**Background**

A maker of rack servers is building a 4U machine that must keep running while its cooling is serviced. It needs a plug-in module with two fans that a technician can change with the power on. The other modules in the machine speed up during the swap. Modules stand side by side in a sheet-steel cage under the lid, so a hand reaches them only from above.

**Goals**

- Carry off 300 W at an air temperature rise of 15 K, against 250 Pa.
- Swap with one hand, without tools, in under a minute. Release force at most 15 N.
- Refuse to go in the wrong way round.
- Sit without rattle, and keep the fans' full-speed vibration out of the cage, because disk drives stand nearby.
- Run without a break for five years in air at 45 °C.

**Constraints**

- Envelope with everything that projects: 165 mm high, 80 mm wide, 55 mm along the airflow. Mass under 300 g.
- The cage's cut-outs will follow the module. Its floor lies 5 ± 1.5 mm below the module's lower end.
- The board header is a 2 x 6 way, 3.0 mm pitch blind-mate type with long ground pins. It may sit 0.4 mm off true either way and grips with up to 20 N. Design for a pull of 40 N.
- Supply 12 V, at most 3 A. Each fan has a speed input and a two-pulse tachometer, and runs at full speed if the input is open.
- Each fan keeps the common 60 x 60 x 38 mm outline with 4.5 mm holes on a 50 mm square, since it is also sold singly.
- Moulded plastics to UL 94 V-0. No air opening admits a 12 mm test finger. The part that the hand grips is orange.
- 100,000 modules a year, middle price.
- The maker moulds plastics and builds small motors. Its moulds take at most three side slides, and it does not make connectors, bearings or windings.

**Design reasoning**

**What the air and the hand ask for**

Air at 45 °C takes up about 1.1 kJ per cubic metre and kelvin, so 300 W at 15 K needs 300 / (1,100 x 15) = 18.2 l/s, or 9.1 l/s a fan. The 250 Pa calls for a fast rotor. At 13,000 rpm a blade tip at 27.6 mm radius moves at 37.6 m/s, where the dynamic pressure is 0.6 x 37.6² = 850 Pa. I expect about half of that, 450 Pa, with the outlet shut, and a little less in hot air. That should leave a small margin at 9.1 l/s, to be proved on a flow bench.

The hand pulls up to 40 N against the header. The load runs from the grip through the carrier to the plug, so every joint between them counts.

**Two fans in a row, and their empty corners**

The fans stand 62 mm apart, centre to centre, with 2 mm between their frames. The carrier is 135 x 66 x 48 mm.

A solid square fan frame would leave nowhere for fingers, latch or wiring unless the carrier grew longer. I therefore waist the frame: two square flanges joined by a round duct of 29.5 mm radius. The free corners do the work. At the lower end the plug sits 22.2 mm off centre, where its leads can bend beside the duct. At the upper end two finger pockets open upward, and the latch bends inward between the flanges.

**Where to split the carrier**

A split at mid-height would cut through the latch, which spans 25 mm of the 48 mm depth. I split near the outlet face instead. The orange shell carries the inlet face, both long walls, latch and grip. The black cover carries the outlet face, a 6.5 mm rim and the plug wall.

Screws would add driving time to 100,000 modules a year. Eight hooks on the shell snap into windows in the cover, with barbs 0.7 mm high. On the back wall a thin skirt drops between the cover's rim and a rail, which hold the wall near the hooks when a hand squeezes it.

Both parts are PC-ABS V0, gated at the closed discs of the grilles. The shell needs three slides, the cover one. The long walls are 1.9 mm and the faces 2 mm. The bosses are cored from outside so that they don't sink.

**Latch and grip in one moulding**

A separate pivoted latch would need a pin and a spring. A moulded arm needs neither. Two strips, each 3.5 x 2.6 mm, carry a tooth 2.3 mm high with a 30 degree ramp. Taken as a uniform cantilever 36 mm long, with E = 2,300 MPa and I = 10.3 mm⁴, the arm has a rate of 3EI/L³ = 1.5 N/mm. Ribs stop the pad at about 5.8 mm, where this gives 9 N and 9 x 36 / 7.9 = 41 MPa. The root also yields, so the real force should be lower.

Thumb and finger pinch the latch pad against a fixed grip and pull in the same movement. Five teeth along one inlet edge, 2.5 mm high, need a channel that the cage has on one side only.

**Taking up the play**

Something must press the tooth against its window. A moulded plastic finger would relax under constant load. A compression spring would fit in a free corner, but to reach 11 mm out it needs a plunger and a guide. A torsion spring of 1.4 mm stainless wire lies flat under the corner of the near fan, and its V stands 11.4 mm out of the end. The cage floor pushes it back by 4.9 to 7.9 mm. I estimate 6 to 8 N, against a module weight of 2.6 N.

**A plug that finds its header**

The bought housing floats in its cut-out by 0.5 mm each way, less a few hundredths of draft. Ears behind the wall and wings in front hold it along the pull.

The plug wall stands on the cover's face, but the spring's slot cuts through more than half of its foot. A tongue along its top therefore stands behind a lip of the shell, which also passes the pull to the grip.

**Keeping the vibration in**

Full speed is 217 turns a second. Fans screwed to the carrier would pass their unbalance straight to the cage. Each fan hangs instead on eight EPDM grommets of 30 Shore A, with about 0.7 mm of room to the walls. The estimated resonances are 50 Hz across and 110 Hz along the axis. The rotors are balanced to G6.3 with putty in two planes.

**The fan**

Frame and impeller are PBT-GF30 V0. Three long blades don't overlap when seen along the axis, so a plain two-part mould forms them. The tip gap is 0.7 to 0.9 mm below the inlet flare. Six curved vanes and one lead strut hold the motor on the outlet side. Seven struts and three blades share no factor, so the blades don't all pass a strut together.

Sleeve bearings would be cheaper, but five years at this speed and 45 °C point to ball bearings. Two 693 bearings sit in a brass tube. A spring compressed by 2.5 mm at 1.26 N/mm preloads them with 3.1 N.

A ring magnet in a drawn steel yoke turns round a four-pole, single-phase stator. That needs only one bridge on the driver board. The stator's tapered air gap parks the rotor off its dead point.

The inlet grille leaves roughly 1,600 mm² open, against a blade annulus of 1,470 mm². Its widest gap is 8.3 mm.

**Bought parts**

Plug housing, contacts, wound stators, magnets, bearings and retaining rings are bought.

**Order of assembly**

1. Mould the frame over the bearing tube, and the impeller over yoke and shaft. Glue in the magnet and balance the rotor.
2. Solder the stator to the board and fit both in the frame. Add spring and bearings, then the rotor, retaining ring, label and grommets.
3. Hook the wire spring into the cover. Set the far fan first, because its leads run under the near one, then the near fan.
4. Draw the leads out through the plug wall and load the contacts. Pass the plug's ears through the wall from outside, and slide it down 4 mm until it snaps.
5. Snap on the shell and test both fans through the plug.

**Check against the brief**

- **Airflow:** to be tested.
- **Envelope:** met, 146.5 x 70.2 x 48 mm within 165 x 80 x 55 mm.
- **Mass:** met, 260 g of 300 g.
- **Supply:** 28 W is 2.3 A of 3 A, to be tested. An inrush limit for plugging in live isn't in the model yet and must be worked out.
- **Speed input, tachometer, open-input behaviour:** to be tested on the board.
- **Release within 15 N:** 9 N plus friction at the tooth, to be tested. Clearing the window is tight: with a rigid root, the 2.3 mm tooth would move in by only 2.2 mm at the stop. With the wall's give at the root I estimate 2.8 mm, also to be tested; if it falls short, the stops must let the pad in further.
- **One-handed swap from above in a minute:** no tools needed; time and finger room to be tested.
- **40 N pull:** to be tested at the bows and the tongue.
- **Header 0.4 mm off:** not shown. The float of 0.47 mm leaves 0.07 mm for tolerances and the module's play in the cage; these must be added up and both the cut-out and the window for the plug's snap widened to suit. Pick-up from a plug resting to one side is to be tested.
- **Wrong way round:** met, with the channel on one side of the cage and side play below 1.5 mm, since the draft leaves the teeth only 2.1 mm proud of the carrier's widest part.
- **Rattle and vibration:** to be tested. Steady running near 3,000 or 6,600 rpm would sit on a resonance, so the speed control must skip both.
- **Five years at 45 °C:** to be tested, once the bearings' grease life is worked out.
- **Fan outline and holes:** met, 60 x 60 x 38 mm with 4.5 mm holes on a 50 mm square.
- **V-0 plastics, orange grip, slides:** grip and slides met, with three slides for the shell, two for the fan frame and one for the cover. The grades' V-0 rating is to be confirmed for walls down to 0.85 mm.
- **Test finger:** met, 8.3 mm at the widest air gap against 12 mm.
- **Price:** not costed.

Two points stay open. There are no flaps, so a stopped fan lets air back and the module then moves an estimated 9 l/s, half of its duty. It needs flaps, unless the buyer finds that the other modules can make up the rest. And a hard thumb right over a back hook can take more than half of its barb's catch, so the barbs must become higher.

design.py (build123d, millimetres) builds the pieces and their assembly, and ends with product, the parts list, where each made piece names the folder of its shop programs. Its other words: bodies: what moves as one, the first standing still; joins: how the copies of a body hold; joints: a tree, each at 0 in the pose drawn; flexible: thin and springy; stops: copies that meet at the end of a range; cables: drawn only; order: each copy with the way it comes from, and how far; show: about six seconds of the product at work; flexes: a piece that bends as the hinge; part_of: the larger machine; limbs: a latch, tab or flap that bends as part of its piece; yearly: how many are made in a year; spec: the ratings, loads, sizes and flows of such a product; turn: leaves its place by turning; tools: tool points with their payload. Part 1 of 2:

FILE: design.py
"""Dual hot-swap server fan module, lying on its outlet face with the plug to the left."""
import math
from functools import cache

from build123d import *


# Carrier
LENGTH, WIDTH, HEIGHT, CORNER, EDGE = 135, 66, 48, 1, 0.5
X0 = -67
X1, SIDE = X0 + LENGTH, WIDTH / 2
WALL, FACE, DRAFT, GAP = 1.9, 2, 0.5, 0.1
RIM_Z, RIM_T, LEDGE_Z, LIP_Z, SEAM_Z, SEAM_STEP = 6.5, 1.5, 1, 43.5, 3, 0.2
FANS, FAN_Z = (-31, 31), 5
WINDOW_R, WINDOW_W, RING_R, GRILLE_DRAFT, RIB_ROUND = 31.6, 57, 24.2, 2, 0.4
INLET_DISC_R, INLET_RIB, INLET_SPOKES = 15, 1.8, 9
SPOKE_CURVE = ((14, 20.5), (RING_R, 0), (32.5, -12))  # radius, angle
OUTLET_DISC_R, OUTLET_RING_R, OUTLET_RIB, OUTLET_SPOKES = 10, 16.7, 1.5, 8
GATE_D, GATE_DIMPLE_D, DIMPLE_DEPTH = 1.6, 5, 0.5
CROSS, CROSS_FLOOR, CROSS_DEPTH, CORE_HOLE_D = (6, 1.6), (4, 1.3), 2.3, 1.8
DISH_D, INLET_DISH, OUTLET_DISH = 6.6, 0.5, 1.4
KEYS, KEY_BASE, KEY_TIP, KEY_H, KEY_T = [-58.5 + 29 * i for i in range(5)], 6.6, 2.5, 2.5, 2

# Fan mounts, 30 Shore A: each fan sways on a short free tube of rubber, and meets the pegs' tips only in a shock
BOSS_R, BOSS_Z, PEG_D, PEG_H, PEG_TIP_D, PEG_TIP_H = 3.5, 3.2, 2.8, 0.4, 1.8, 4.4
COLLAR_D, COLLAR_T, BEAD_D, BEAD_H, SQUEEZE = 6.2, 0.8, 5.3, 1.2, 0.3  # drawn at its free length

# Snap joints: the wall gives up to half of a barb's height until the cover backs it, hook and loop give the rest
HOOKS = [-47.5 + 31 * i for i in range(4)]
HOOK_W, HOOK_T, BARB, CATCH_Z, RELIEF_Z = 6, 0.9, 0.7, 4.5, 8.3
OVERTRAVEL, HOOK_ROOM, LEAD_IN = 0.2, 1.3, (0.4, 0.8)
SKIRT_X, RAIL_Y, RAIL_Z, RAIL_T = (-58, 65), 30.9, 4.4, 1.1  # a rail on the cover backs the shell's thin skirt on both sides of every back hook
LOOP_W, LOOP_ANGLE, LOOP_PLAY, EYE_W, EYE_Y = 11.4, 86, 0.7, 8.4, 30.7
CHANNEL_FLOOR, CHANNEL_W, CHANNEL_DEPTH = 8, 10.4, 1.1

# Latch and grip
GRIP_Z, SCOOP_Y, FINGER_X, GRIP_R, GRIP_BAR, GRIP_ROOT, BOW_T = 27, 30, 51, 11, 2.5, 5.5, 2.6
LATCH_X, LATCH_Z, BRIDGE_X, LATCH_R, ARM_W, SLIT = 30, 26.5, 45, 9.2, 3.5, 1.8
TOOTH_W, TOOTH_H, TOOTH_RAMP, LATCH_SWING = 8, 2.3, 30, 9.5
ARM_T, PAD_X, SLIDE_Y = 2.6, 26, -29  # the latch is thickened from inside
SHOULDER_Y, STOP_X, STOP_T, STOP_W, STOP_LAP = -22.8, 65.2, 1.4, 6, 1.8  # a rib on the cover and one in the shell stop its bow

# Plug wall and plug: 3.0 mm pitch dual-row blind-mate receptacle, 2 x 6 ways
POST_Y, POST_X, RETURN_X, STEP_X, STEP_Z = -5.8, -64, -56.8, -61.7, 45.5
TABS, TAB_W = (-10, -27), 4
LIP_T = 1.1  # the wall's tongue stands behind the shell's lip and takes the pull of unplugging
PANEL_X, PLUG_Y, PLUG_Z, FLOAT = X0 + GAP, -22.2, HEIGHT / 2, 0.5
WAY_PITCH, ROWS, SILO, SILO_L, SILO_LEAD, CAVITY = 3, 6, 2.5, 6.6, 0.3, 1.6
PLUG_W, PLUG_H, PLUG_FRONT, PLUG_BACK = 6.8, 20.6, 5, 5.5
WING_L, WING_W, WING_T, NOTCH, NOTCH_PITCH, KEY_POST = 2.4, 15, 3.2, (1.6, 2.5), 9.5, (2, 4)
EAR_SPAN, EAR_H, EAR_PITCH, PLUG_DROP = 11.2, 2.5, 15, 4  # four ears pass notches in the wall and slide down behind it
LOCK_T, LOCK_H, LOCK_BARB = 0.8, 1.5, 0.6  # the key post then snaps into its window
CONTACT_L, CONTACT_X, PIN_W, ENTRY_W = 14, 0.6 - PLUG_FRONT - SILO_L, 0.64, 1.1
LANCE_X, LANCE_L, LANCE_W, LANCE_H = 8, 2, 0.7, 0.4

# Wire spring: it holds the latch's tooth against the bay, and helps the hand lift the module
WIRE_D, SLOT_Y = 1.4, (-22.9, 8.5)  # the slot's end is the spring's stop
COIL_R, COIL_ANGLE, COIL_PITCH, TAIL_L, TAIL_ANGLE, LUG = 4.9, 417, 1.5, 30, 3, (4, 1.5, 3.2)
ARBOR_D, ARBOR_BORE, ARBOR_Z = 7.7, 5.8, 3.8
SPRING_SWING, SPRING_PRELOAD = 23, 7  # the V goes in flush with the wall
WIRE_RUN = ((10.4, -36, 3), (21, 122, 2.1), (8.4, 106, 2.1), (12, 0, 0))  # straight, bend, radius

# Fan: standard 60 x 38 frame, four holes on a 50 square
FAN_W, FAN_H, FAN_CORNER, HOLE_PITCH, HOLE_D, FLANGE = 60, 38, 4, 50, 4.5, 3
DUCT_R, BORE_R, FLARE_R, FLARE_H, MOUTH_R = 29.5, 28.2, 32, 2.5, 29.1
SEAT_R, SEAT_FLOOR, SEAT_WALL, SEAT_H, TOWER_R, CLIP_ROOM_R = 17, 2, 1.5, 10.5, 8, 10
STRUTS, STRUT_T, STRUT_SKEW, VANE_R, VANE_TURN = 7, 1.3, 8, 7, 55
LEAD_ANGLE, LEAD_D, LEAD_PITCH, PAD_R, PAD_PITCH = 210, 1.1, 1.2, 12.2, 2.2
LEAD_W, LEAD_WALL, KEEPER_R, KEEPER_L, KEEPER_T, SLACK_Z = 5, 1, 23, 3, 1, 38
SPOKE_ANGLE, FORK = 315, (1.2, 2.4)  # the far fan's leads cross the near fan behind a spoke, its seat and its strut
LABEL_D, LABEL_T = 24, 0.2
HUB_R, HUB_Z, HUB_TOP, HUB_WALL, HUB_ROUND, HUB_DRAFT = 17.1, 12, 36, 1.6, 5, 0.6
POCKETS, POCKET_R, POCKET_D = 12, 10.2, 3.2  # for balancing putty; the second plane is the corner under the yoke's rim
BLADES, TIP_R, BLADE_SPAN, BLADE_SWEEP, BLADE_T, ROTOR_POSE = 3, 27.6, 102, 7, 1.7, (-7, -43)
ROOT_FALL, TIP_FALL, CAMBER = (32, 13), (36, 9), 0.6  # heights at the leading and trailing edge, for 13,000 rpm

# Motor
SHAFT_D, SHAFT_Z, SHAFT_TOP, SHAFT_CHAMFER, GROOVE_D, GROOVE_W = 3, 0.9, 34.4, 0.3, 2.3, 0.7
CLIP_D, CLIP_T, CLIP_MOUTH = 6, 0.6, 1.94  # DIN 6799
BEARING_D, BEARING_W, LAND_D, RACE_D, BALL_D, SHIELD_DEPTH = 8, 4, 6.6, 4.6, 1.6, 0.3  # 693 ball bearing
SLIP, END_FLOAT = 0.01, 0.3  # the front bearing slides on its spring, until a shoulder stops it in a shock
TUBE_Z, TUBE_TOP, TUBE_D, NECK_Z, NECK_D, TUBE_BORE = 2.5, 29, 11, 14.5, 10, 6.2
SPRING_Z, SPRING_D, SPRING_WIRE, SPRING_FREE = 19, 7.3, 0.6, 8.5
SPRING_PLAY = 0.2  # the coil, wound to EN 15800 grade 1, stays free in its pocket
BOARD_Z, BOARD_D, BOARD_T, PIN_R, PIN_D, BOARD_HOLE = 9, 29, 1, 9.4, 0.6, 0.8
DOWEL, DOWEL_D = (0, 7.2), 1.2  # on the frame's tower, it turns the board's pads to their window
STATOR_Z, STATOR_D, STACK, CORE_R, POLE_W, SHOE_T, SHOE_GAP = 15, 24, 12, 6.5, 3, 1.4, 2
WINDING_T, WINDING_L, GAP_TAPER = 2.2, 3.2, 0.5
MAGNET_Z, MAGNET_D, MAGNET_T, MAGNET_H, GLUE = 13, 29, 2, 16, 0.05
YOKE_BORE, YOKE_T, YOKE_ROUND, YOKE_HOLE = MAGNET_D + 2 * GLUE, 0.8, 2.6, 7
STUD_R, STUD_D, STUD_HEAD, RIB_T = 6, 2.6, (4, 1), 1  # three of the yoke's six holes hold the hub, three vent the motor

UP = (Align.CENTER, Align.CENTER, Align.MIN)
SLOPE = math.tan(math.radians(DRAFT))
INSIDE, CEILING, FOOT_Z = SIDE - WALL, HEIGHT - FACE, LEDGE_Z + OVERTRAVEL
HOOK_Y, BACKING_Y = INSIDE + HOOK_T, INSIDE - BARB / 2
LATCH_ROOT, LATCH_H = (LATCH_X + CORNER, ARM_T / 2 - SIDE), LATCH_R + ARM_W
YOKE_TOP, FRONT_BEARING_Z = HUB_TOP - HUB_WALL, TUBE_TOP - BEARING_W
JOURNAL_D, BEARING_SEAT_D, SPRING_POCKET_D = SHAFT_D - SLIP, BEARING_D + 2 * SLIP, SPRING_D + SPRING_PLAY
PEGS = [(x + i * HOLE_PITCH / 2, j * HOLE_PITCH / 2) for x in FANS for i in (-1, 1) for j in (-1, 1)]
SPRING_PEG = PEGS[0]
COIL_AT = Vector(SPRING_PEG) + Vector(1, 1).normalized() * (COIL_R - WIRE_D / 2 - ARBOR_D / 2)  # it bears on its arbor
TAIL_Z = LEDGE_Z + WIRE_D / 2
WIRE_Z = TAIL_Z + COIL_PITCH * COIL_ANGLE / 360
TAIL_WAY = Vector(-1, 0).rotate(Axis.Z, TAIL_ANGLE)
ARM_WAY = TAIL_WAY.rotate(Axis.Z, -COIL_ANGLE)
ARM_ROOT = COIL_AT + ARM_WAY.rotate(Axis.Z, 90) * COIL_R
FORKS = [(RING_R, SPOKE_ANGLE), (OUTLET_RING_R, SPOKE_ANGLE), (OUTLET_RING_R, LEAD_ANGLE), (RING_R, LEAD_ANGLE)]
PADS = [(PAD_R, (i - 1.5) * PAD_PITCH) for i in range(4)]
PINS = [(-PIN_R, 0), (0, -PIN_R)]  # a quarter turn apart, so that the stator fits one way only


def polar(r, angle):
    return r * math.cos(math.radians(angle)), r * math.sin(math.radians(angle))


def span(x0, x1, y0, y1):
    """A rectangle between its limits, in the open sketch."""
    return Polygon((x0, y0), (x1, y0), (x1, y1), (x0, y1), align=None)


def turned(points, rounds=()):
    """A solid about Z from (radius, height) points; rounds: (point's index, radius)."""
    with BuildPart() as part:
        with BuildSketch(Plane.XZ) as profile:
            Polygon(*points, align=None)
            for i, radius in rounds:
                fillet(profile.vertices().sort_by_distance(points[i])[0], radius)
        revolve(axis=Axis.Z)
    return part.part


def ring(bore, outside, z0, z1):
    return turned([(bore / 2, z0), (outside / 2, z0), (outside / 2, z1), (bore / 2, z1)])


def envelope(top):
    """The carrier's drafted block, from the floor up."""
    with BuildPart() as part:
        with BuildSketch(), Locations(((X0 + X1) / 2, 0)):
            RectangleRounded(LENGTH, WIDTH, CORNER)
        extrude(amount=top, taper=DRAFT)
    return part.part


def room(top, x0, x1):
    """The drafted room between the shell's long walls."""
    with BuildPart() as part:
        with BuildSketch():
            span(x0, x1, -INSIDE, INSIDE)
        extrude(amount=top, taper=DRAFT)
    return part.part


def grille(disc_r, rings, rib, spoke, count):
    """The air openings over one fan, rounded at the outer face (z = 0) and drafted from it."""
    with BuildPart() as plate:
        Cylinder(WINDOW_R + 1, FACE + GAP, align=UP)
        with BuildSketch() as openings:
            Circle(WINDOW_R)
            Rectangle(WINDOW_W, WINDOW_W, mode=Mode.INTERSECT)
            for r in rings:
                Circle(r + rib / 2, mode=Mode.SUBTRACT)
                Circle(r - rib / 2)
            Circle(disc_r, mode=Mode.SUBTRACT)
            with PolarLocations(0, count):
                add(spoke, mode=Mode.SUBTRACT)
            fillet(openings.vertices(), EDGE)  # round corners for the mould
        extrude(amount=FACE + 2 * GAP, taper=GRILLE_DRAFT, mode=Mode.SUBTRACT)
        fillet([edge for wire in plate.faces().sort_by(Axis.Z)[0].inner_wires() for edge in wire.edges()], RIB_ROUND)
    return Part(Solid.make_cylinder(WINDOW_R + 0.8, FACE + GAP).cut(plate.part).solids())


def peg():
    """Boss and peg for a rubber mount, which grips the root alone; the outer face is z = 0."""
    r, tip, z, top = PEG_D / 2, PEG_TIP_D / 2, BOSS_Z + PEG_H, BOSS_Z + PEG_TIP_H
    return turned([(0, FACE), (BOSS_R, FACE), (BOSS_R - GAP, BOSS_Z), (r, BOSS_Z), (r, z), (tip + GAP, z + EDGE), (tip, top - EDGE), (EDGE, top), (0, top)])


def cross(dish):
    """The cored back of a peg, in a shallow dish."""
    with BuildPart() as part:
        for angle in (0, 90):
            for z, size in ((0, CROSS), (CROSS_DEPTH, CROSS_FLOOR)):
                with BuildSketch(Plane.XY.offset(z)):
                    Rectangle(*size, rotation=angle)
            loft()
        Cone(DISH_D / 2, 0, dish, align=UP)
    return part.part


def gate_dimple():
    r = GATE_D / 2
    return turned([(r, 0), (GATE_DIMPLE_D / 2, 0), (2 * r, DIMPLE_DEPTH), (r, DIMPLE_DEPTH)])


def tabs(play, top, reach=0):
    """The plug wall's two tabs, or with play their notches in the shell."""
    z = LIP_Z - OVERTRAVEL
    with BuildPart() as part:
        with BuildSketch(Plane.XY.offset(z)):
            for y in TABS:
                span(X0 + z * SLOPE - reach, POST_X - z * SLOPE + 2 * play, y - TAB_W / 2 - play, y + TAB_W / 2 + play)
        extrude(amount=top - z, taper=DRAFT)
    return part.part


def lead_in():
    """The chamfer inside the shell's foot and hooks."""
    depth, height = LEAD_IN
    low, high = INSIDE + depth, INSIDE - GAP
    with BuildPart() as part:
        with BuildSketch(Plane.YZ):
            Polygon((-low, FOOT_Z), (low, FOOT_Z), (high, FOOT_Z + height), (-high, FOOT_Z + height), align=None)
        extrude(amount=LENGTH, both=True)
    return part.part


def eyes():
    """The snap windows, open to the outlet face."""
    with BuildPart() as part:
        for z, w, y in ((0, EYE_W, EYE_Y), (CATCH_Z, HOOK_W + 1, EYE_Y + 2 * GAP)):
            with BuildSketch(Plane.XY.offset(z)):
                span(-w / 2, w / 2, y, SIDE + 1)
        loft()
    return [Pos(x, 0) * Rot(0, 0, angle) * part.part for x in HOOKS for angle in (0, 180)]


def rail():
    """The cover's rail, rounded at its root and open behind each hook; its chamfer leads the shell's skirt in."""
    y, (depth, height) = RAIL_Y - RAIL_T, LEAD_IN
    with BuildPart() as part:
        with BuildSketch(Plane.YZ.offset(SKIRT_X[0])):
            Polygon((y, LEDGE_Z), (RAIL_Y, LEDGE_Z), (RAIL_Y, RAIL_Z - height), (RAIL_Y - depth, RAIL_Z), (y, RAIL_Z), align=None)
            span(y - EDGE, y, FACE, FACE + EDGE)
            span(RAIL_Y, RAIL_Y + EDGE, LEDGE_Z, LEDGE_Z + EDGE)
            with Locations((y - EDGE, FACE + EDGE), (RAIL_Y + EDGE, LEDGE_Z + EDGE)):
                Circle(EDGE, mode=Mode.SUBTRACT)
        extrude(amount=SKIRT_X[1] - SKIRT_X[0])
        with Locations([(x, y) for x in HOOKS]):
            Box(EYE_W, 2 * WALL, RAIL_Z, align=UP, mode=Mode.SUBTRACT)
    return part.part


def ports():
    """The plug's panel cut-out, the window for its key post, and the spring's slot."""
    with BuildPart() as part:
        with BuildSketch(Plane.YZ.offset(X0)):
            with Locations((PLUG_Y, PLUG_Z + PLUG_DROP / 2)):
                RectangleRounded(PLUG_W + 2 * FLOAT, PLUG_H + PLUG_DROP + 2 * FLOAT, EDGE)
            with Locations((PLUG_Y, PLUG_Z + PLUG_DROP)), GridLocations(0, EAR_PITCH, 1, 2):
                RectangleRounded(EAR_SPAN + FLOAT, EAR_H + FLOAT, EDGE)
            with Locations((PLUG_Y + (WING_W - KEY_POST[0]) / 2, PLUG_Z + PLUG_H / 2 + WING_T + KEY_POST[1] - LOCK_H / 2)):
                Rectangle(KEY_POST[0] + 2 * FLOAT, LOCK_H + 2 * FLOAT)
            span(*SLOT_Y, WIRE_Z - WIRE_D / 2 - 2 * GAP, WIRE_Z + WIRE_D / 2 + 2 * GAP)
        extrude(amount=POST_X - X0, taper=DRAFT)
    return part.part


def spring_bed():
    """The hollow in the cover's floor for the spring's first turn and tail."""
    r = COIL_R + WIRE_D
    with BuildPart() as part:
        with BuildSketch(Plane.XY.offset(LEDGE_Z)):
            with Locations(COIL_AT):
                Circle(r)
            span(COIL_AT.X - 1, COIL_AT.X + TAIL_L + EDGE, -INSIDE, COIL_AT.Y - COIL_R + 2 * WIRE_D)
            with Locations(SPRING_PEG):
                Circle(ARBOR_D / 2, mode=Mode.SUBTRACT)
        extrude(amount=FACE - LEDGE_Z)
    return part.part


def latch_pad():
    """What thickens the latch from inside; its chamfer leads it past the fan's flange."""
    low, high = LATCH_Z - LATCH_H, LATCH_Z + LATCH_H
    inner = lambda z: (ARM_T + z * SLOPE - SIDE, z)
    with BuildPart() as part:
        with BuildSketch(Plane.YZ.offset(PAD_X)):
            Polygon((-INSIDE, low), inner(low + 1), inner(high), (-INSIDE, high), align=None)
        extrude(amount=X1 - BOW_T - PAD_X)
    return part.part


def pad_relief():
    """Draft for the slide that runs in above the latch's pad."""
    z = LATCH_Z + LATCH_H + EDGE
    with BuildPart() as part:
        with BuildSketch(Plane.YZ.offset(PAD_X)):
            span(z * SLOPE - INSIDE, SLIDE_Y, z, CEILING)
        extrude(amount=X1 - PAD_X, taper=-DRAFT)
    return part.part


def latch_stop(root, way):
    """A rib from the height root to the bow's nearer shoulder: way is 1 for the cover's, -1 for the shell's."""
    z, swing = LATCH_Z - way * (LATCH_H - STOP_LAP), math.radians(LATCH_SWING)
    y = LATCH_ROOT[1] + (STOP_X - LATCH_ROOT[0]) * math.tan(swing) + (SHOULDER_Y - LATCH_ROOT[1]) / math.cos(swing)
    with BuildPart() as part:
        with BuildSketch(Plane.XY.offset(z)):
            span(STOP_X - STOP_T, STOP_X, y, y + STOP_W)
        extrude(amount=root - z, taper=-DRAFT)
    return part.part

@cache
def make_shell():
    inlet = Location((0, 0, HEIGHT), (180, 0, 0))
    front, back = Plane.XZ.offset(FAN_W / 2), Plane.XZ.offset(-FAN_W / 2)
    end = Plane.YZ.offset(X1 - 2 * BOW_T)
    with BuildSketch() as spoke:
        with BuildLine() as curve:
            ThreePointArc(*[polar(r, -angle) for r, angle in SPOKE_CURVE])
        SlotArc(curve.edge(), INLET_RIB)
    with BuildPart() as opening:  # the latch end, less the two finger bows
        add(room(CEILING, 0, X1 + 1))
        with BuildSketch(end):
            with Locations((SCOOP_Y, GRIP_Z)):
                Ellipse(GRIP_R + GRIP_BAR, GRIP_R + GRIP_ROOT)
            with Locations((-SCOOP_Y, LATCH_Z)):
                Circle(LATCH_H)
                span(-2 * WALL, SHOULDER_Y + SCOOP_Y, -LATCH_H, LATCH_H)
        extrude(amount=3 * BOW_T, mode=Mode.SUBTRACT)
    with BuildPart() as part:
        add(envelope(HEIGHT))
        fillet(part.edges().group_by(Axis.Z)[-1], EDGE - GAP)
        add([room(CEILING, X0 + LIP_T, X1 - BOW_T), room(LIP_Z, X0 - 1, 0), opening.part], mode=Mode.SUBTRACT)
        split(bisect_by=Plane.XY.offset(FOOT_Z))
        add([tabs(GAP, HEIGHT + 1, 1), lead_in(), pad_relief()], mode=Mode.SUBTRACT)
        add([latch_pad(), latch_stop(CEILING, -1)])

        # The steps along both feet; beside the back hooks a skirt runs down inside the cover's rim
        with BuildSketch(Plane.YZ):
            z, y = RIM_Z + OVERTRAVEL, SIDE - SEAM_STEP
            Polygon((HOOK_Y, 0), (SIDE, 0), (SIDE, RELIEF_Z), (y, RELIEF_Z), (y, z), (HOOK_Y, z), align=None)
            span(-SIDE, -y, 0, SEAM_Z)
        extrude(amount=LENGTH, both=True, mode=Mode.SUBTRACT)

        # Back wall: channels, reliefs beside the hooks, finger opening
        with BuildSketch(), Locations([(x, HOOK_Y) for x in HOOKS]):
            a, b = CHANNEL_FLOOR / 2, CHANNEL_W / 2
            Polygon((-a, 0), (a, 0), (b, CHANNEL_DEPTH), (0, WALL), (-b, CHANNEL_DEPTH), align=None)
        extrude(amount=HEIGHT, mode=Mode.SUBTRACT)
        with BuildSketch(back):
            span(X0, SKIRT_X[0], 0, RIM_Z + OVERTRAVEL)
            span(SKIRT_X[1], X1, 0, RIM_Z + OVERTRAVEL)
            with Locations([(x, 0) for x in HOOKS]):
                Rectangle(CHANNEL_W, 2 * RELIEF_Z)
                Rectangle(HOOK_W, 2 * RELIEF_Z, mode=Mode.SUBTRACT)
            span(FINGER_X, X1, GRIP_Z - GRIP_R, GRIP_Z + GRIP_R)
        extrude(amount=-2 * WALL, mode=Mode.SUBTRACT)

        # Front wall: room for the cover's corner and loops, latch
        with BuildSketch(front):
            x = RETURN_X + GAP
            Polygon((X0, 0), (x, 0), (x - STEP_Z * SLOPE, STEP_Z), (STEP_X, STEP_Z), (STEP_X, LIP_Z), (X0, LIP_Z), align=None)
            with Locations([(x, 0) for x in HOOKS]):
                Trapezoid(LOOP_W + LOOP_PLAY, RIM_Z + LOOP_PLAY, LOOP_ANGLE, align=(Align.CENTER, Align.MIN))
                Rectangle(HOOK_W, 2 * RELIEF_Z, mode=Mode.SUBTRACT)
            with Locations(((LATCH_X + BRIDGE_X) / 2, LATCH_Z)):
                RectangleRounded(BRIDGE_X - LATCH_X, 2 * LATCH_R, CORNER)
            with Locations((X1, LATCH_Z)):
                RectangleRounded(2 * (X1 - FINGER_X), 2 * LATCH_R, CORNER)
                with GridLocations(0, 2 * LATCH_H + SLIT, 1, 2):
                    SlotOverall(2 * (X1 - LATCH_X), SLIT)
        extrude(amount=2 * WALL, mode=Mode.SUBTRACT)
        with BuildSketch(Plane.XZ.offset(HOOK_Y)), Locations([(x, 0) for x in HOOKS]):
            Rectangle(EYE_W, 2 * (RIM_Z + LOOP_PLAY))
        extrude(amount=WALL, mode=Mode.SUBTRACT)
        with BuildSketch(end):
            for y, z, r in ((SCOOP_Y, GRIP_Z, GRIP_R), (-SCOOP_Y, LATCH_Z, LATCH_R)):
                with Locations((y, z)):
                    Circle(r)
        extrude(amount=2 * BOW_T, mode=Mode.SUBTRACT)
        with BuildSketch(Plane.XY.offset(HEIGHT / 2)):
            y, ramp = HEIGHT / 2 * SLOPE - SIDE, TOOTH_H / math.tan(math.radians(TOOTH_RAMP))
            x = FINGER_X - EDGE
            Polygon((x - ramp, y + EDGE), (x - ramp, y), (x, y - TOOTH_H), (FINGER_X, y - TOOTH_H), (FINGER_X, y + EDGE), align=None)
        extrude(amount=TOOTH_W / 2, both=True)

        # Barbs and key teeth
        for x in HOOKS:
            with BuildSketch(Plane.YZ.offset(x)):
                Polygon((HOOK_Y, FOOT_Z), (HOOK_Y + BARB, CATCH_Z - 1), (HOOK_Y + BARB, CATCH_Z), (HOOK_Y, CATCH_Z), align=None)
                mirror(about=Plane.YZ)
            extrude(amount=HOOK_W / 2, both=True)
        with BuildSketch(Plane.XY.offset(HEIGHT - KEY_T)), Locations([(x, SIDE - HEIGHT * SLOPE) for x in KEYS]):
            b, t = KEY_BASE / 2, KEY_TIP / 2
            Polygon((-b, -EDGE), (b, -EDGE), (b, 0), (t, KEY_H), (-t, KEY_H), (-b, 0), align=None)
        extrude(amount=KEY_T)

        # Inlet face
        with Locations([Pos(x, y) * inlet for x, y in PEGS]):
            add(peg())
            add(cross(INLET_DISH), mode=Mode.SUBTRACT)
        with Locations([Pos(x, 0) * inlet for x in FANS]):
            add([grille(INLET_DISC_R, [RING_R], INLET_RIB, spoke.sketch, INLET_SPOKES), gate_dimple()], mode=Mode.SUBTRACT)
    return part.part


@cache
def make_cover():
    with BuildSketch() as spoke:
        span(0, WINDOW_R + 1, -OUTLET_RIB / 2, OUTLET_RIB / 2)
    with BuildPart() as wall:  # the plug wall, returned round the front corner
        with BuildSketch():
            with Locations(((X0 + X1) / 2, 0)):
                RectangleRounded(LENGTH, WIDTH, CORNER)
            Polygon((X0, -SIDE), (RETURN_X, -SIDE), (RETURN_X, -INSIDE), (POST_X, -INSIDE), (POST_X, POST_Y), (X0, POST_Y),
                    align=None, mode=Mode.INTERSECT)
        extrude(amount=STEP_Z - OVERTRAVEL, taper=DRAFT)
        z = LIP_Z - OVERTRAVEL
        with BuildSketch(Plane.XZ):
            span(X0, STEP_X + GAP, z, HEIGHT)
        extrude(amount=SIDE, mode=Mode.SUBTRACT)
        split(bisect_by=Plane.XY.offset(FACE))
        add(tabs(0, HEIGHT - EDGE))
        with BuildSketch(Plane.XZ.offset(1 - POST_Y)):  # tongue
            x, top, (depth, height) = X0 + LIP_T + z * SLOPE + GAP, CEILING - OVERTRAVEL - GAP, LEAD_IN
            Polygon((x, z), (POST_X - z * SLOPE, z), (POST_X - top * SLOPE, top), (x + depth, top), (x, top - height), align=None)
        extrude(amount=FAN_W / 2 + POST_Y - 1)
    with BuildPart() as part:
        add(envelope(RIM_Z))
        fillet(part.edges().group_by(Axis.Z)[0], EDGE)
        for z, taper in ((FACE, DRAFT), (RIM_Z - EDGE, 30)):  # the rim's chamfer leads the hooks in
            with BuildSketch(Plane.XY.offset(z)):
                span(X0 + RIM_T, X1 - RIM_T, -HOOK_Y, HOOK_Y)
            extrude(amount=RIM_Z - z, taper=-taper, mode=Mode.SUBTRACT)
        fillet(part.edges().filter_by(Axis.Y).filter_by_position(Axis.Z, FACE - GAP, FACE + GAP), EDGE)  # the end rims' roots
        with BuildSketch(Plane.XZ.offset(BACKING_Y)):  # the front rim stays only as four loops
            span(RETURN_X, X1, LEDGE_Z, RELIEF_Z)
            with Locations([(x, 0) for x in HOOKS]):
                Trapezoid(LOOP_W, RELIEF_Z, LOOP_ANGLE, align=(Align.CENTER, Align.MIN), mode=Mode.SUBTRACT)
        extrude(amount=2 * WALL, mode=Mode.SUBTRACT)
        with BuildSketch(Plane.XY.offset(LEDGE_Z)):  # a groove for the shell's skirt, and room behind each hook
            span(SKIRT_X[0] - EDGE, SKIRT_X[1] + EDGE, RAIL_Y, HOOK_Y)
            with Locations([Pos(x, 0) * Rot(0, 0, angle) for x in HOOKS for angle in (0, 180)]):
                span(-EYE_W / 2, EYE_W / 2, INSIDE - HOOK_ROOM, HOOK_Y)
        extrude(amount=FACE - LEDGE_Z, mode=Mode.SUBTRACT)
        add([*eyes(), spring_bed()], mode=Mode.SUBTRACT)
        add([wall.part, latch_stop(FACE, 1), rail()])
        add(ports(), mode=Mode.SUBTRACT)

        # Outlet face; the boss inside the spring's coil is cored by a plain hole
        with Locations(PEGS):
            add(peg())
        with Locations(PEGS[1:]):
            add(cross(OUTLET_DISH), mode=Mode.SUBTRACT)
        with Locations(SPRING_PEG):
            Cone(CORE_HOLE_D / 2, CORE_HOLE_D / 2 - GAP, CROSS_DEPTH, align=UP, mode=Mode.SUBTRACT)
        with Locations([(x, 0) for x in FANS]):
            add([grille(OUTLET_DISC_R, [RING_R, OUTLET_RING_R], OUTLET_RIB, spoke.sketch, OUTLET_SPOKES), gate_dimple()], mode=Mode.SUBTRACT)

        # Arbor and lug for the spring, and forks for the far fan's leads
        add(Pos(SPRING_PEG) * ring(ARBOR_BORE, ARBOR_D, FACE, ARBOR_Z))
        with Locations(Pos(COIL_AT) * Rot(0, 0, TAIL_ANGLE) * Pos(TAIL_L - LUG[0] / 2, -COIL_R - WIRE_D / 2, LEDGE_Z)):
            Box(*LUG, align=(Align.CENTER, Align.MAX, Align.MIN))
        with Locations([Pos(FANS[0], 0, FACE) * Rot(0, 0, angle) * Pos(r - GAP, 0) for r, angle in FORKS]):
            w, h = FORK
            with GridLocations(0, 2 * LEAD_D + w - GAP, 1, 2):
                Box(w, w, h, align=UP)
    return part.part


def make_mount():
    """A grommet, buttoned into a fan's corner hole; z = 0 is the fan's face."""
    bore, r, foot = PEG_D / 2, HOLE_D / 2, BOSS_Z - FAN_Z - SQUEEZE
    neck = FLANGE - HOLE_PITCH / 2 * SLOPE + GAP / 2
    return turned([(bore, foot), (r, foot), (r, -COLLAR_T), (COLLAR_D / 2, -COLLAR_T), (COLLAR_D / 2, 0), (r, 0), (r, neck),
                   (BEAD_D / 2, neck), (BEAD_D / 2, neck + 0.3), (r - 2 * GAP, neck + BEAD_H), (bore, neck + BEAD_H)])


def make_wire_spring():
    """A torsion spring round an arbor of the cover: the tail bears on a lug, the arm lies in the rim's slot and ends in the V."""
    coil = Pos(COIL_AT.X, COIL_AT.Y, TAIL_Z) * Rot(0, 0, TAIL_ANGLE - 90) * Helix(COIL_PITCH, WIRE_Z - TAIL_Z, COIL_R, lefthand=True)
    with BuildLine(Plane.XY.offset(WIRE_Z)) as arm:
        at, way = ARM_ROOT, ARM_WAY
        for length, bend, radius in WIRE_RUN:
            last = Line(at, at + way * length)
            if bend:
                last = JernArc(last @ 1, way, radius, bend)
            at, way = last @ 1, last % 1
    with BuildPart() as part:
        with BuildSketch(Plane(coil @ 0, z_dir=-TAIL_WAY)) as wire:
            Circle(WIRE_D / 2)
        extrude(amount=TAIL_L)
        sweep(wire.sketch, coil, is_frenet=True)
        with BuildSketch(Plane(coil @ 1, z_dir=ARM_WAY)):
            Circle(WIRE_D / 2)
        sweep(path=arm.wire())
    return part.part


def make_plug():
    """Origin: the middle of the cut-out, on the panel's outer face."""
    tip, behind = -PLUG_FRONT - SILO_L, POST_X - PANEL_X
    ways = GridLocations(WAY_PITCH, WAY_PITCH, 2, ROWS).local_locations
    with BuildPart() as part:
        with BuildSketch(Plane.YZ.offset(-PLUG_FRONT)):
            Rectangle(PLUG_W, PLUG_H)
        extrude(amount=PLUG_FRONT + PLUG_BACK)
        with BuildSketch(Plane.YZ.offset(tip)) as silos:
            with Locations(ways):
                Rectangle(SILO, SILO)
            chamfer(silos.vertices().group_by(Axis.Y)[0], EDGE)  # keyed corners
        extrude(amount=SILO_L)
        chamfer(part.edges().group_by(Axis.X)[0], SILO_LEAD)
        with BuildSketch(Plane.XY.offset(PLUG_H / 2 - EDGE)):
            span(-WING_L, 0, -WING_W / 2, WING_W / 2)
            with GridLocations(0, NOTCH_PITCH, 1, 2):
                Rectangle(*NOTCH, mode=Mode.SUBTRACT)
        extrude(amount=WING_T + EDGE)
        with BuildSketch(Plane.YZ.offset(behind)), Locations((0, EAR_PITCH / 2)):
            Rectangle(EAR_SPAN, EAR_H)
        extrude(amount=PLUG_BACK - behind)
        mirror(about=Plane.XY)

        # The key post is a spring arm, which rises from the bottom of the wing
        root, top, x = PLUG_H / 2 + EDGE, PLUG_H / 2 + WING_T + KEY_POST[1], -WING_L / 2
        with BuildSketch(Plane.XY.offset(root)):
            span(-WING_L, 0, WING_W / 2 - KEY_POST[0] - EDGE, WING_W / 2)
        extrude(amount=WING_T, mode=Mode.SUBTRACT)
        with BuildSketch(Plane.XZ.offset(-WING_W / 2)):
            Polygon((x - LOCK_T, root), (x, root), (x, top - LOCK_H), (0, top - LOCK_H), (LOCK_BARB + 2 * GAP, top - 0.3), (LOCK_BARB + 2 * GAP, top),
                    (x - LOCK_T, top), align=None)
        extrude(amount=KEY_POST[0])
        for x0, x1, w, h in ((tip, PLUG_BACK, ENTRY_W, ENTRY_W), (CONTACT_X, PLUG_BACK, CAVITY, CAVITY),
                             (CONTACT_X + LANCE_X - LANCE_L, CONTACT_X + LANCE_X, LANCE_W + GAP, CAVITY + 2 * LANCE_H)):
            with BuildSketch(Plane.YZ.offset(x0)), Locations(ways):
                Rectangle(w, h)
            extrude(amount=x1 - x0, mode=Mode.SUBTRACT)
    return part.part


def make_contact():
    """Crimp socket for a square pin, with two locking lances."""
    w = CAVITY - GAP / 2
    with BuildPart() as part:
        with BuildSketch(Plane.YZ):
            Rectangle(w, w)
        extrude(amount=CONTACT_L)
        with BuildSketch(Plane.XZ):
            root, tip = LANCE_X - LANCE_L, w / 2 + LANCE_H
            Polygon((root, -w / 2), (LANCE_X, -tip), (LANCE_X, tip), (root, w / 2), align=None)
        extrude(amount=LANCE_W / 2, both=True)
        with BuildSketch(Plane.YZ):
            Rectangle(PIN_W, PIN_W)
        extrude(amount=SILO_L, mode=Mode.SUBTRACT)
    return part.part


def waist(reach):
    """The room between the frame's flanges, drafted toward both sides."""
    z = FLANGE - reach * SLOPE
    with BuildPart() as part:
        with BuildSketch(Plane.XZ):
            Polygon((-reach, z), (0, FLANGE), (reach, z), (reach, FAN_H - z), (0, FAN_H - FLANGE), (-reach, FAN_H - z), align=None)
        extrude(amount=reach, both=True)
        Cylinder(DUCT_R, FAN_H, align=UP, mode=Mode.SUBTRACT)
    return part.part


def keeper():
    """The finger across the lead channel, which pinches the leads against a pull; they are pushed in one by one past its tip."""
    with BuildPart() as part:
        with BuildSketch(), Locations(Rot(0, 0, LEAD_ANGLE)):
            span(KEEPER_R - KEEPER_L / 2, KEEPER_R + KEEPER_L / 2, -LEAD_W / 2, LEAD_W / 2 - LEAD_D + GAP)
        extrude(amount=KEEPER_T)
    return part.part


def vanes(under=False):
    """Six skewed guide vanes, which curve into the swirl; under: what lies below their middle surface."""
    with BuildLine() as camber:
        arc = JernArc((0, FLANGE), (0, 1), VANE_R, VANE_TURN)
    nose = arc @ 1 - (STRUT_T / 2, 0)
    with BuildPart() as part:
        with BuildSketch(Plane.YZ.shift_origin((0, STRUT_SKEW, 0))):
            if under:
                with BuildLine():
                    add(camber.edge())
                    Polyline(arc @ 1, nose, (nose.X, 0), (0, 0), arc @ 0)
                make_face()
            else:
                SlotArc(camber.edge(), STRUT_T)
                span(-STRUT_T / 2, STRUT_T / 2, 0, FLANGE)
        extrude(amount=FAN_W)
        add(ring(2 * SEAT_R - SEAT_WALL, DUCT_R + MOUTH_R, 0, SEAT_H), mode=Mode.INTERSECT)
    return [Rot(0, 0, LEAD_ANGLE + i * 360 / STRUTS) * part.part for i in range(1, STRUTS)]


@cache
def make_frame():
    throat, rise = FAN_H - FLARE_H, (SEAT_H - FLANGE) * SLOPE * 2
    with BuildPart() as duct:
        add(turned([(0, 0), (MOUTH_R, 0), (BORE_R, FLANGE), (BORE_R + (throat - FLANGE) * SLOPE, throat), (FLARE_R, FAN_H), (0, FAN_H)]))
        Box(2 * MOUTH_R + GAP, 2 * MOUTH_R + GAP, FAN_H, align=UP, mode=Mode.INTERSECT)
    with BuildPart() as part:
        with BuildSketch():
            RectangleRounded(FAN_W, FAN_W, FAN_CORNER)
            with GridLocations(HOLE_PITCH, HOLE_PITCH, 2, 2):
                Circle(HOLE_D / 2, mode=Mode.SUBTRACT)
        extrude(amount=FAN_H)
        add([waist(FAN_W), duct.part], mode=Mode.SUBTRACT)

        # Motor seat, with its tower round the bearing tube, and a dish in which the retaining ring's applicator works
        label, inner, dish, roof = LABEL_D / 2 + GAP, SEAT_R - SEAT_WALL, CLIP_ROOM_R + 1.2, TUBE_Z + SEAT_WALL
        add(turned([(CLIP_ROOM_R, LABEL_T), (label, LABEL_T), (label, 0), (SEAT_R, 0), (SEAT_R, FLANGE), (SEAT_R - rise, SEAT_H),
                    (inner + rise, SEAT_H), (inner, SEAT_FLOOR), (dish, SEAT_FLOOR), (dish - rise, roof), (TOWER_R, roof),
                    (TOWER_R - GAP, BOARD_Z), (TUBE_D / 2, BOARD_Z), (TUBE_D / 2, TUBE_Z), (CLIP_ROOM_R - GAP, TUBE_Z)]))
        with Locations(Rot(0, 0, LEAD_ANGLE) * Pos(*DOWEL, BOARD_Z)):
            Cone(DOWEL_D / 2, DOWEL_D / 2 - GAP / 2, BOARD_T - GAP, align=UP)

        # Guide vanes, and a wide strut for the leads
        add(vanes())
        with BuildSketch(), Locations(Rot(0, 0, LEAD_ANGLE)):
            span(SEAT_R - 1, MOUTH_R, -LEAD_W / 2 - LEAD_WALL, LEAD_W / 2 + LEAD_WALL)
        extrude(amount=FLANGE)

        # Lead channel, with a window under the pads, one over the keeper and a notch in the flange
        with BuildSketch(), Locations(Rot(0, 0, LEAD_ANGLE)):
            span(PAD_R, FAN_W, -LEAD_W / 2, LEAD_W / 2)
        extrude(amount=SEAT_FLOOR, mode=Mode.SUBTRACT)
        with BuildSketch(), Locations(Rot(0, 0, LEAD_ANGLE)):
            span(PAD_R - 0.9, inner - 1, -2 * PAD_PITCH, 2 * PAD_PITCH)
            span(KEEPER_R - KEEPER_L / 2 - LEAD_D, KEEPER_R + KEEPER_L / 2 + LEAD_D, -LEAD_W / 2, LEAD_W / 2)
            span(DUCT_R + GAP, FAN_W, -LEAD_W / 2, LEAD_W / 2)
        extrude(amount=FLANGE, mode=Mode.SUBTRACT)
        add(keeper())
    return part.part

def blade(under=False):
    """One cambered blade; under: all that lies below its middle surface."""
    root, stations = HUB_R - 1, 7
    with BuildPart() as part:
        for i in range(stations):
            s = i / (stations - 1)
            fall, t = (1 - CAMBER) * s + CAMBER * s * s, BLADE_T / 2 * (0.7 + 1.2 * s * (1 - s))
            a, b = [z0 + (z1 - z0) * fall for z0, z1 in (ROOT_FALL, TIP_FALL)]
            low, high = ((0, 0), (a, b)) if under else ((a - t, b - t), (a + t, b + t))
            with BuildSketch(Plane.XZ.rotated((0, 0, 2 - s * (BLADE_SPAN + BLADE_SWEEP + 4)))):
                Polygon((root - 1, low[0]), (TIP_R + 1, low[1]), (TIP_R + 1, high[1]), (root - 1, high[0]), align=None)
        loft()
        with BuildSketch() as plan:
            with BuildLine():
                tip = CenterArc((0, 0), TIP_R, 0, -BLADE_SPAN)
                foot = CenterArc((0, 0), root, -BLADE_SWEEP, -BLADE_SPAN)
                Line(tip @ 0, foot @ 0)
                Line(tip @ 1, foot @ 1)
            make_face()
            fillet(plan.vertices().sort_by_distance((0, 0, 0))[-2:], 2)
        extrude(amount=FAN_H, dir=(0, 0, 1), mode=Mode.INTERSECT)
    return part.part


@cache
def make_impeller():
    """Moulded over the yoke and the shaft's knurled end."""
    lean, seat = (HUB_TOP - HUB_Z) * math.tan(math.radians(HUB_DRAFT)), YOKE_BORE / 2 + YOKE_T
    shaft, nose, boss = JOURNAL_D / 2, RACE_D / 2, YOKE_HOLE / 2
    with BuildPart() as land:  # below each blade the hub is drafted the other way
        add(blade(under=True))
        add(turned([(0, HUB_Z), (HUB_R + GAP, HUB_Z), (HUB_R + GAP + lean, HUB_TOP), (0, HUB_TOP)]), mode=Mode.INTERSECT)
    with BuildPart() as rib:  # three of these seat the magnet, and fan air through the motor
        under, step, top = YOKE_TOP - YOKE_T, MAGNET_D / 2 - MAGNET_T, MAGNET_Z + MAGNET_H
        with BuildSketch(Plane.YZ):
            t = RIB_T / 2 + (YOKE_TOP - MAGNET_Z) * SLOPE
            Polygon((-RIB_T / 2, MAGNET_Z), (RIB_T / 2, MAGNET_Z), (t, YOKE_TOP), (-t, YOKE_TOP), align=None)
        extrude(amount=seat)
        add(turned([(STUD_R, under), (YOKE_BORE / 2, under), (YOKE_BORE / 2, top), (step, top), (step - 2, under - STUD_HEAD[1]),
                    (STUD_R, under - STUD_HEAD[1])], [(1, YOKE_ROUND)]), mode=Mode.INTERSECT)
    with BuildPart() as part:
        add(turned([(0, HUB_TOP), (HUB_R - lean, HUB_TOP), (HUB_R, HUB_Z), (seat, HUB_Z), (seat, YOKE_TOP), (boss, YOKE_TOP),
                    (boss, YOKE_TOP - YOKE_T), (boss - GAP, TUBE_TOP + 1.5), (nose, TUBE_TOP + EDGE), (nose, TUBE_TOP), (shaft, TUBE_TOP),
                    (shaft, SHAFT_TOP - SHAFT_CHAMFER), (shaft - SHAFT_CHAMFER, SHAFT_TOP), (0, SHAFT_TOP)],
                   [(1, HUB_ROUND), (4, YOKE_ROUND + YOKE_T)]))
        with PolarLocations(0, BLADES):
            add(blade())
            add([land.part, rib.part])
        for z, d, h in ((YOKE_TOP, STUD_D, YOKE_T), (YOKE_TOP - YOKE_T, *STUD_HEAD)):
            with BuildSketch(Plane.XY.offset(z)), PolarLocations(STUD_R, BLADES):
                Circle(d / 2)
            extrude(amount=-h)
        with BuildSketch(Plane.XY.offset(YOKE_TOP)):
            with PolarLocations(POCKET_R, POCKETS):
                Circle(POCKET_D / 2)
            with PolarLocations(STUD_R, BLADES, 180 / BLADES):
                Circle(STUD_D / 2)
        extrude(amount=HUB_WALL, mode=Mode.SUBTRACT)
    return part.part


def make_yoke():
    r, z = YOKE_BORE / 2, YOKE_TOP - YOKE_T
    with BuildPart() as part:
        add(turned([(YOKE_HOLE / 2, YOKE_TOP), (r + YOKE_T, YOKE_TOP), (r + YOKE_T, MAGNET_Z), (r, MAGNET_Z), (r, z), (YOKE_HOLE / 2, z)],
                   [(1, YOKE_ROUND + YOKE_T), (4, YOKE_ROUND)]))
        with PolarLocations(STUD_R, 2 * BLADES):
            Hole(STUD_D / 2)
    return part.part


def make_shaft():
    r, g, c, z = JOURNAL_D / 2, GROOVE_D / 2, SHAFT_CHAMFER, TUBE_Z - CLIP_T
    return turned([(0, SHAFT_Z), (r - c, SHAFT_Z), (r, SHAFT_Z + c), (r, z), (g, z), (g, z + GROOVE_W), (r, z + GROOVE_W),
                   (r, SHAFT_TOP - c), (r - c, SHAFT_TOP), (0, SHAFT_TOP)])


def make_tube():
    seat, pocket, bore = BEARING_SEAT_D / 2, SPRING_POCKET_D / 2, TUBE_BORE / 2
    rear, stop = TUBE_Z + BEARING_W, FRONT_BEARING_Z - END_FLOAT
    return turned([(seat, TUBE_Z), (TUBE_D / 2, TUBE_Z), (TUBE_D / 2, NECK_Z), (NECK_D / 2, NECK_Z), (NECK_D / 2, TUBE_TOP), (seat, TUBE_TOP),
                   (seat, stop), (pocket, stop), (pocket, SPRING_Z), (bore, SPRING_Z), (bore, rear), (seat, rear)])


def ball_row(play):
    return Pos(0, 0, BEARING_W / 2) * Torus((SHAFT_D + BEARING_D) / 4, BALL_D / 2 + play)


def make_outer_ring():
    """Of a 693 ball bearing, with its shields and its row of balls."""
    r, land, bore, w = BEARING_D / 2, LAND_D / 2, RACE_D / 2 + 0.03, BEARING_W
    low, high = SHIELD_DEPTH, w - SHIELD_DEPTH
    return turned([(land, 0), (r, 0), (r, w), (land, w), (land, high), (bore, high), (bore, low), (land, low)]) + ball_row(0)


def make_inner_ring():
    return ring(SHAFT_D, RACE_D, 0, BEARING_W) - ball_row(SLIP)


def make_clip():
    with BuildPart() as part:
        with BuildSketch():
            Circle(CLIP_D / 2)
            Circle(GROOVE_D / 2, mode=Mode.SUBTRACT)
            Rectangle(CLIP_D, CLIP_MOUTH, align=(Align.MIN, Align.CENTER), mode=Mode.SUBTRACT)
        extrude(amount=CLIP_T)
    return part.part


def make_preload_spring():
    return ring(SPRING_D - 2 * SPRING_WIRE, SPRING_D, 0, FRONT_BEARING_Z - SPRING_Z)


def make_magnet():
    return ring(MAGNET_D - 2 * MAGNET_T, MAGNET_D, MAGNET_Z, MAGNET_Z + MAGNET_H)


def make_stator():
    """Four wound poles on a laminated core, the insulator's skirt that holds the board down, and the winding's two pins."""
    r = STATOR_D / 2
    with BuildPart() as part:
        with BuildSketch(Plane.XY.offset(STATOR_Z)):
            with BuildLine():  # the air gap narrows the way the rotor turns, so that it parks off its dead point
                for angle in range(0, 360, 90):
                    shoe = ThreePointArc(*[polar(r - GAP_TAPER * (1 - k) / 2, angle + 45 * k) for k in (-1, 0, 1)])
                    Line(shoe @ 1, polar(r - GAP_TAPER, angle + 45))
            make_face()
            Circle(r - SHOE_T, mode=Mode.SUBTRACT)
            for angle in (45, 135):
                Rectangle(STATOR_D, SHOE_GAP, rotation=angle, mode=Mode.SUBTRACT)
            Circle(CORE_R)
            for angle in (0, 90):
                Rectangle(STATOR_D - SHOE_T, POLE_W, rotation=angle)
            Circle(NECK_D / 2 + GLUE, mode=Mode.SUBTRACT)
        extrude(amount=STACK)
        for angle in range(0, 360, 90):
            with BuildSketch(Plane.YZ.rotated((0, 0, angle)).offset(CORE_R + GAP)), Locations((0, STATOR_Z + STACK / 2)):
                RectangleRounded(POLE_W + 2 * WINDING_T, STACK + 2 * WINDING_T, WINDING_T)
            extrude(amount=WINDING_L)
        add(ring(TUBE_D + 2 * GAP, 2 * CORE_R, BOARD_Z + BOARD_T, STATOR_Z))
        with BuildSketch(Plane.XY.offset(BOARD_Z - 1)), Locations(PINS):
            Circle(PIN_D / 2)
        extrude(amount=STATOR_Z - BOARD_Z)
    return part.part


def make_board():
    with BuildPart() as part:
        with BuildSketch():
            Circle(BOARD_D / 2)
            Circle(TUBE_D / 2 + GAP, mode=Mode.SUBTRACT)
            with Locations(PADS + PINS):
                Circle(BOARD_HOLE / 2, mode=Mode.SUBTRACT)
            with Locations(DOWEL):
                Circle(DOWEL_D / 2 + GAP, mode=Mode.SUBTRACT)
        extrude(amount=BOARD_T)
    return part.part


def make_label():
    with BuildPart() as part:
        Cylinder(LABEL_D / 2, LABEL_T, align=UP)
    return part.part


fans = [Pos(x, 0, FAN_Z) for x in FANS]
motors = [fan * Rot(0, 0, LEAD_ANGLE) for fan in fans]
rotors = [fan * Rot(0, 0, angle) for fan, angle in zip(fans, ROTOR_POSE)]
bearings = [fan * Pos(0, 0, z) for fan in fans for z in (TUBE_Z, FRONT_BEARING_Z)]
sockets = [Vector(PANEL_X + CONTACT_X, PLUG_Y + side * WAY_PITCH / 2, PLUG_Z + (i - 1.5) * WAY_PITCH) for side in (1, -1) for i in range(4)]

if __name__ == "__main__":
    frame, impeller, yoke, shaft, tube = make_frame(), make_impeller(), make_yoke(), make_shaft(), make_tube()
    outer_ring, inner_ring, clip, preload_spring = make_outer_ring(), make_inner_ring(), make_clip(), make_preload_spring()
    magnet, stator, board, label = make_magnet(), make_stator(), make_board(), make_label()
    contact, mount = make_contact(), make_mount()
    assembly = Compound(children=[
        Location() * make_cover(),  # Cover-1
        Location() * make_shell(),  # Shell-1
        Location() * make_wire_spring(),  # Wire spring-1
        Pos(PANEL_X, PLUG_Y, PLUG_Z) * make_plug(),  # Plug-1
        *[Pos(at) * contact for at in sockets],  # Contact
        *[Pos(x, y, FAN_Z) * mount for x, y in PEGS],  # Rubber mount
        *[Location((x, y, FAN_Z + FAN_H), (180, 0, 0)) * mount for x, y in PEGS],  # Rubber mount
        *[fan * frame for fan in fans],  # Fan frame
        *[fan * tube for fan in fans],  # Bearing tube
        *[motor * Pos(0, 0, BOARD_Z) * board for motor in motors],  # Driver board
        *[motor * stator for motor in motors],  # Stator
        *[at * outer_ring for at in bearings],  # Bearing outer ring
        *[at * inner_ring for at in bearings],  # Bearing inner ring
        *[fan * Pos(0, 0, SPRING_Z) * preload_spring for fan in fans],  # Preload spring
        *[rotor * impeller for rotor in rotors],  # Impeller
        *[rotor * yoke for rotor in rotors],  # Yoke
        *[fan * magnet for fan in fans],  # Magnet
        *[fan * shaft for fan in fans],  # Shaft
        *[fan * Pos(0, 0, TUBE_Z - CLIP_T) * clip for fan in fans],  # Retaining ring
        *[fan * label for fan in fans],  # Label
    ])


def fan_steps(n):
    """One fan, built aside."""
    rear, front = [[f"Bearing outer ring-{k}", f"Bearing inner ring-{k}"] for k in (2 * n - 1, 2 * n)]
    above, below = {"from": [0, 0, 1], "travel": 45}, {"from": [0, 0, -1], "travel": 45}
    lower, upper = [mounts[k + 4 * n - 4:k + 4 * n] for k in (0, len(PEGS))]
    return [
        {"group": f"rotor {n}", "steps": [  # then balanced
            {"put": [f"Impeller-{n}"]}, *({"put": [f"{name}-{n}"], **below} for name in ("Yoke", "Shaft", "Magnet"))]},
        {"group": f"motor {n}", "steps": [{"put": [f"Driver board-{n}"]}, {"put": [f"Stator-{n}"], **above}]},
        {"group": f"fan {n}", "steps": [
            {"put": [f"Fan frame-{n}"]},
            *({"put": [name], **above} for name in (f"Bearing tube-{n}", f"@motor {n}", f"Preload spring-{n}")),
            {"put": rear, **below}, {"put": front, **above},  # the bearings guide the shaft before the magnet meets the stator
            {"put": [f"@rotor {n}"], **above},
            {"put": [f"Retaining ring-{n}"], "path": [[-4.2, 0, 0], [0, 0, -10]]},
            {"put": [f"Label-{n}"], **below}, {"put": lower, **below}, {"put": upper, **above}]},
        {"put": [f"@fan {n}"], **above}]


def lead(n, i):
    """Lead i of fan n: from its pad along the channel, up through the near fan's notch, and over a slack loop to its contact."""
    side, socket = (i - 1.5) * LEAD_PITCH, sockets[4 * (n - 1) + i]
    channel = FAN_Z + SEAT_FLOOR - LEAD_D / 2
    outward, up, out = Vector(polar(1, LEAD_ANGLE)), Vector(0, 0, 1), Vector(-1, 0)
    at = lambda fan, r, across, z: Vector(FANS[fan - 1], 0, z) + outward * r + up.cross(outward) * across
    way = [(at(n, *PADS[i], FAN_Z + BOARD_Z + BOARD_T / 2), -up), (at(n, *PADS[i], FAN_Z + 2 * SEAT_FLOOR), -up),
           (at(n, SEAT_R - SEAT_WALL, side, channel), outward), (at(n, KEEPER_R, side, FAN_Z + (KEEPER_T + SEAT_FLOOR) / 2), outward),
           (at(n, DUCT_R, side, channel), outward)]
    if n == 2:  # bundled two by two through the cover's forks
        across, floor = math.copysign(LEAD_D / 2, side), FACE + abs(i - 1.5) * LEAD_D
        way.append((at(n, DUCT_R + FLANGE, across, floor), outward))
        for r, angle in FORKS:
            heading = Vector(polar(1 if angle == LEAD_ANGLE else -1, angle))
            way.append((Vector(FANS[0], 0, floor) + Vector(polar(r, angle)) + up.cross(heading) * across, heading))
        way.append((at(1, DUCT_R, side, (FACE + FAN_Z) / 2), outward))
    riser, top = DUCT_R + (n - 0.25) * LEAD_PITCH, SLACK_Z - i * LEAD_PITCH
    rise, drop = at(1, riser, side, top - 3), Vector(PANEL_X + PLUG_BACK + (4 - i) * LEAD_PITCH, socket.Y, top - 3)
    way += [(at(1, riser, side, FAN_Z + FLANGE), up), (rise, up), ((rise + drop) / 2 + up * 3, (drop - rise).normalized()), (drop, -up),
            (Vector(drop.X, socket.Y, socket.Z + LEAD_PITCH), -up), (Vector(drop.X - LEAD_PITCH, socket.Y, socket.Z), out),
            (socket + (CONTACT_L, 0), out)]
    return {"d": LEAD_D, "finish": "black plastic", "through": [["carrier", point, heading] for point, heading in way]}


mounts = [f"Rubber mount-{i + 1}" for i in range(2 * len(PEGS))]
contacts = [f"Contact-{i + 1}" for i in range(len(sockets))]
product = {
    "name": "Dual hot-swap server fan module",
    "yearly": 100000,
    "part_of": "rack server",
    "pieces": {
        "Shell": {"folder": "shell", "material": "PC-ABS V0", "finish": "#e2571e plastic"},
        "Cover": {"folder": "cover", "material": "PC-ABS V0", "finish": "black plastic"},
        "Wire spring": {"folder": "wire_spring", "material": "stainless spring steel 301", "finish": "stainless steel", "flexible": True},
        "Rubber mount": {"folder": "rubber_mount", "material": "rubber EPDM", "finish": "black rubber"},
        "Fan frame": {"folder": "fan_frame", "material": "PBT-GF30 V0", "finish": "black plastic"},
        "Impeller": {"folder": "impeller", "material": "PBT-GF30 V0", "finish": "black plastic"},
        "Yoke": {"folder": "yoke", "material": "steel DC01", "finish": "zinc steel"},
        "Shaft": {"folder": "shaft", "material": "stainless steel 420", "finish": "stainless steel"},
        "Bearing tube": {"folder": "bearing_tube", "material": "brass C360", "finish": "brass"},
        "Preload spring": {"folder": "preload_spring", "material": "stainless steel 304", "finish": "stainless steel"},
        "Driver board": {"folder": "driver_board", "material": "FR4", "finish": "green plastic"},
        "Label": {"folder": "label", "material": "PET", "finish": "white plastic"},
        "Stator": {"bought": "fan motor stator, wound, single phase with tapered air gap, for fan 60 x 38 12 V 14 W 55 CFM 450 Pa", "material": "steel", "finish": "copper", "grams": 28},
        "Magnet": {"bought": "ring magnet 29 x 25 x 16, bonded ferrite, four poles", "material": "ferrite", "finish": "dark grey plastic", "grams": 10},
        "Bearing outer ring": {"bought": "ball bearing 693ZZ 3 x 8 x 4", "material": "steel", "finish": "steel", "grams": 0.6},
        "Bearing inner ring": {"bought": "ball bearing 693ZZ 3 x 8 x 4", "material": "steel", "finish": "steel", "grams": 0.2},
        "Retaining ring": {"bought": "DIN6799 2.3"},
        "Plug": {"bought": "blind-mate receptacle housing 2 x 6, 3.0 mm pitch, panel mount, float 0.5", "material": "PA6 V0", "finish": "black plastic", "grams": 2},
        # The sockets are all alike: the server's header has the long ground pins
        "Contact": {"bought": "crimp socket contact for 3.0 mm pitch, 24 AWG, 5 A", "material": "phosphor bronze", "finish": "tin", "grams": 0.1},
    },
    "bodies": {"carrier": ["Cover-1"], "ejector": ["Wire spring-1"], **{f"rotor {n}": [
        *(f"{name}-{n}" for name in ("Impeller", "Yoke", "Magnet", "Shaft", "Retaining ring")),
        f"Bearing inner ring-{2 * n - 1}", f"Bearing inner ring-{2 * n}"] for n in (1, 2)}},
    "joins": [
        ["Shell-1", "Cover-1", "snap"], *([name, "Plug-1", "snap"] for name in contacts),
        ["Plug-1", "Cover-1", "snap"],
        *([f"{a}-{n}", f"{b}-{n}", how] for n in (1, 2) for a, b, how in (
            ("Fan frame", "Bearing tube", "overmould"), ("Stator", "Bearing tube", "glue"), ("Driver board", "Stator", "solder"),
            ("Impeller", "Yoke", "overmould"), ("Impeller", "Shaft", "overmould"), ("Magnet", "Yoke", "glue"),
            ("Retaining ring", "Shaft", "snap"), ("Label", "Fan frame", "glue"))),
        *([f"Bearing outer ring-{2 * n - 1}", f"Bearing tube-{n}", "glue"] for n in (1, 2))],
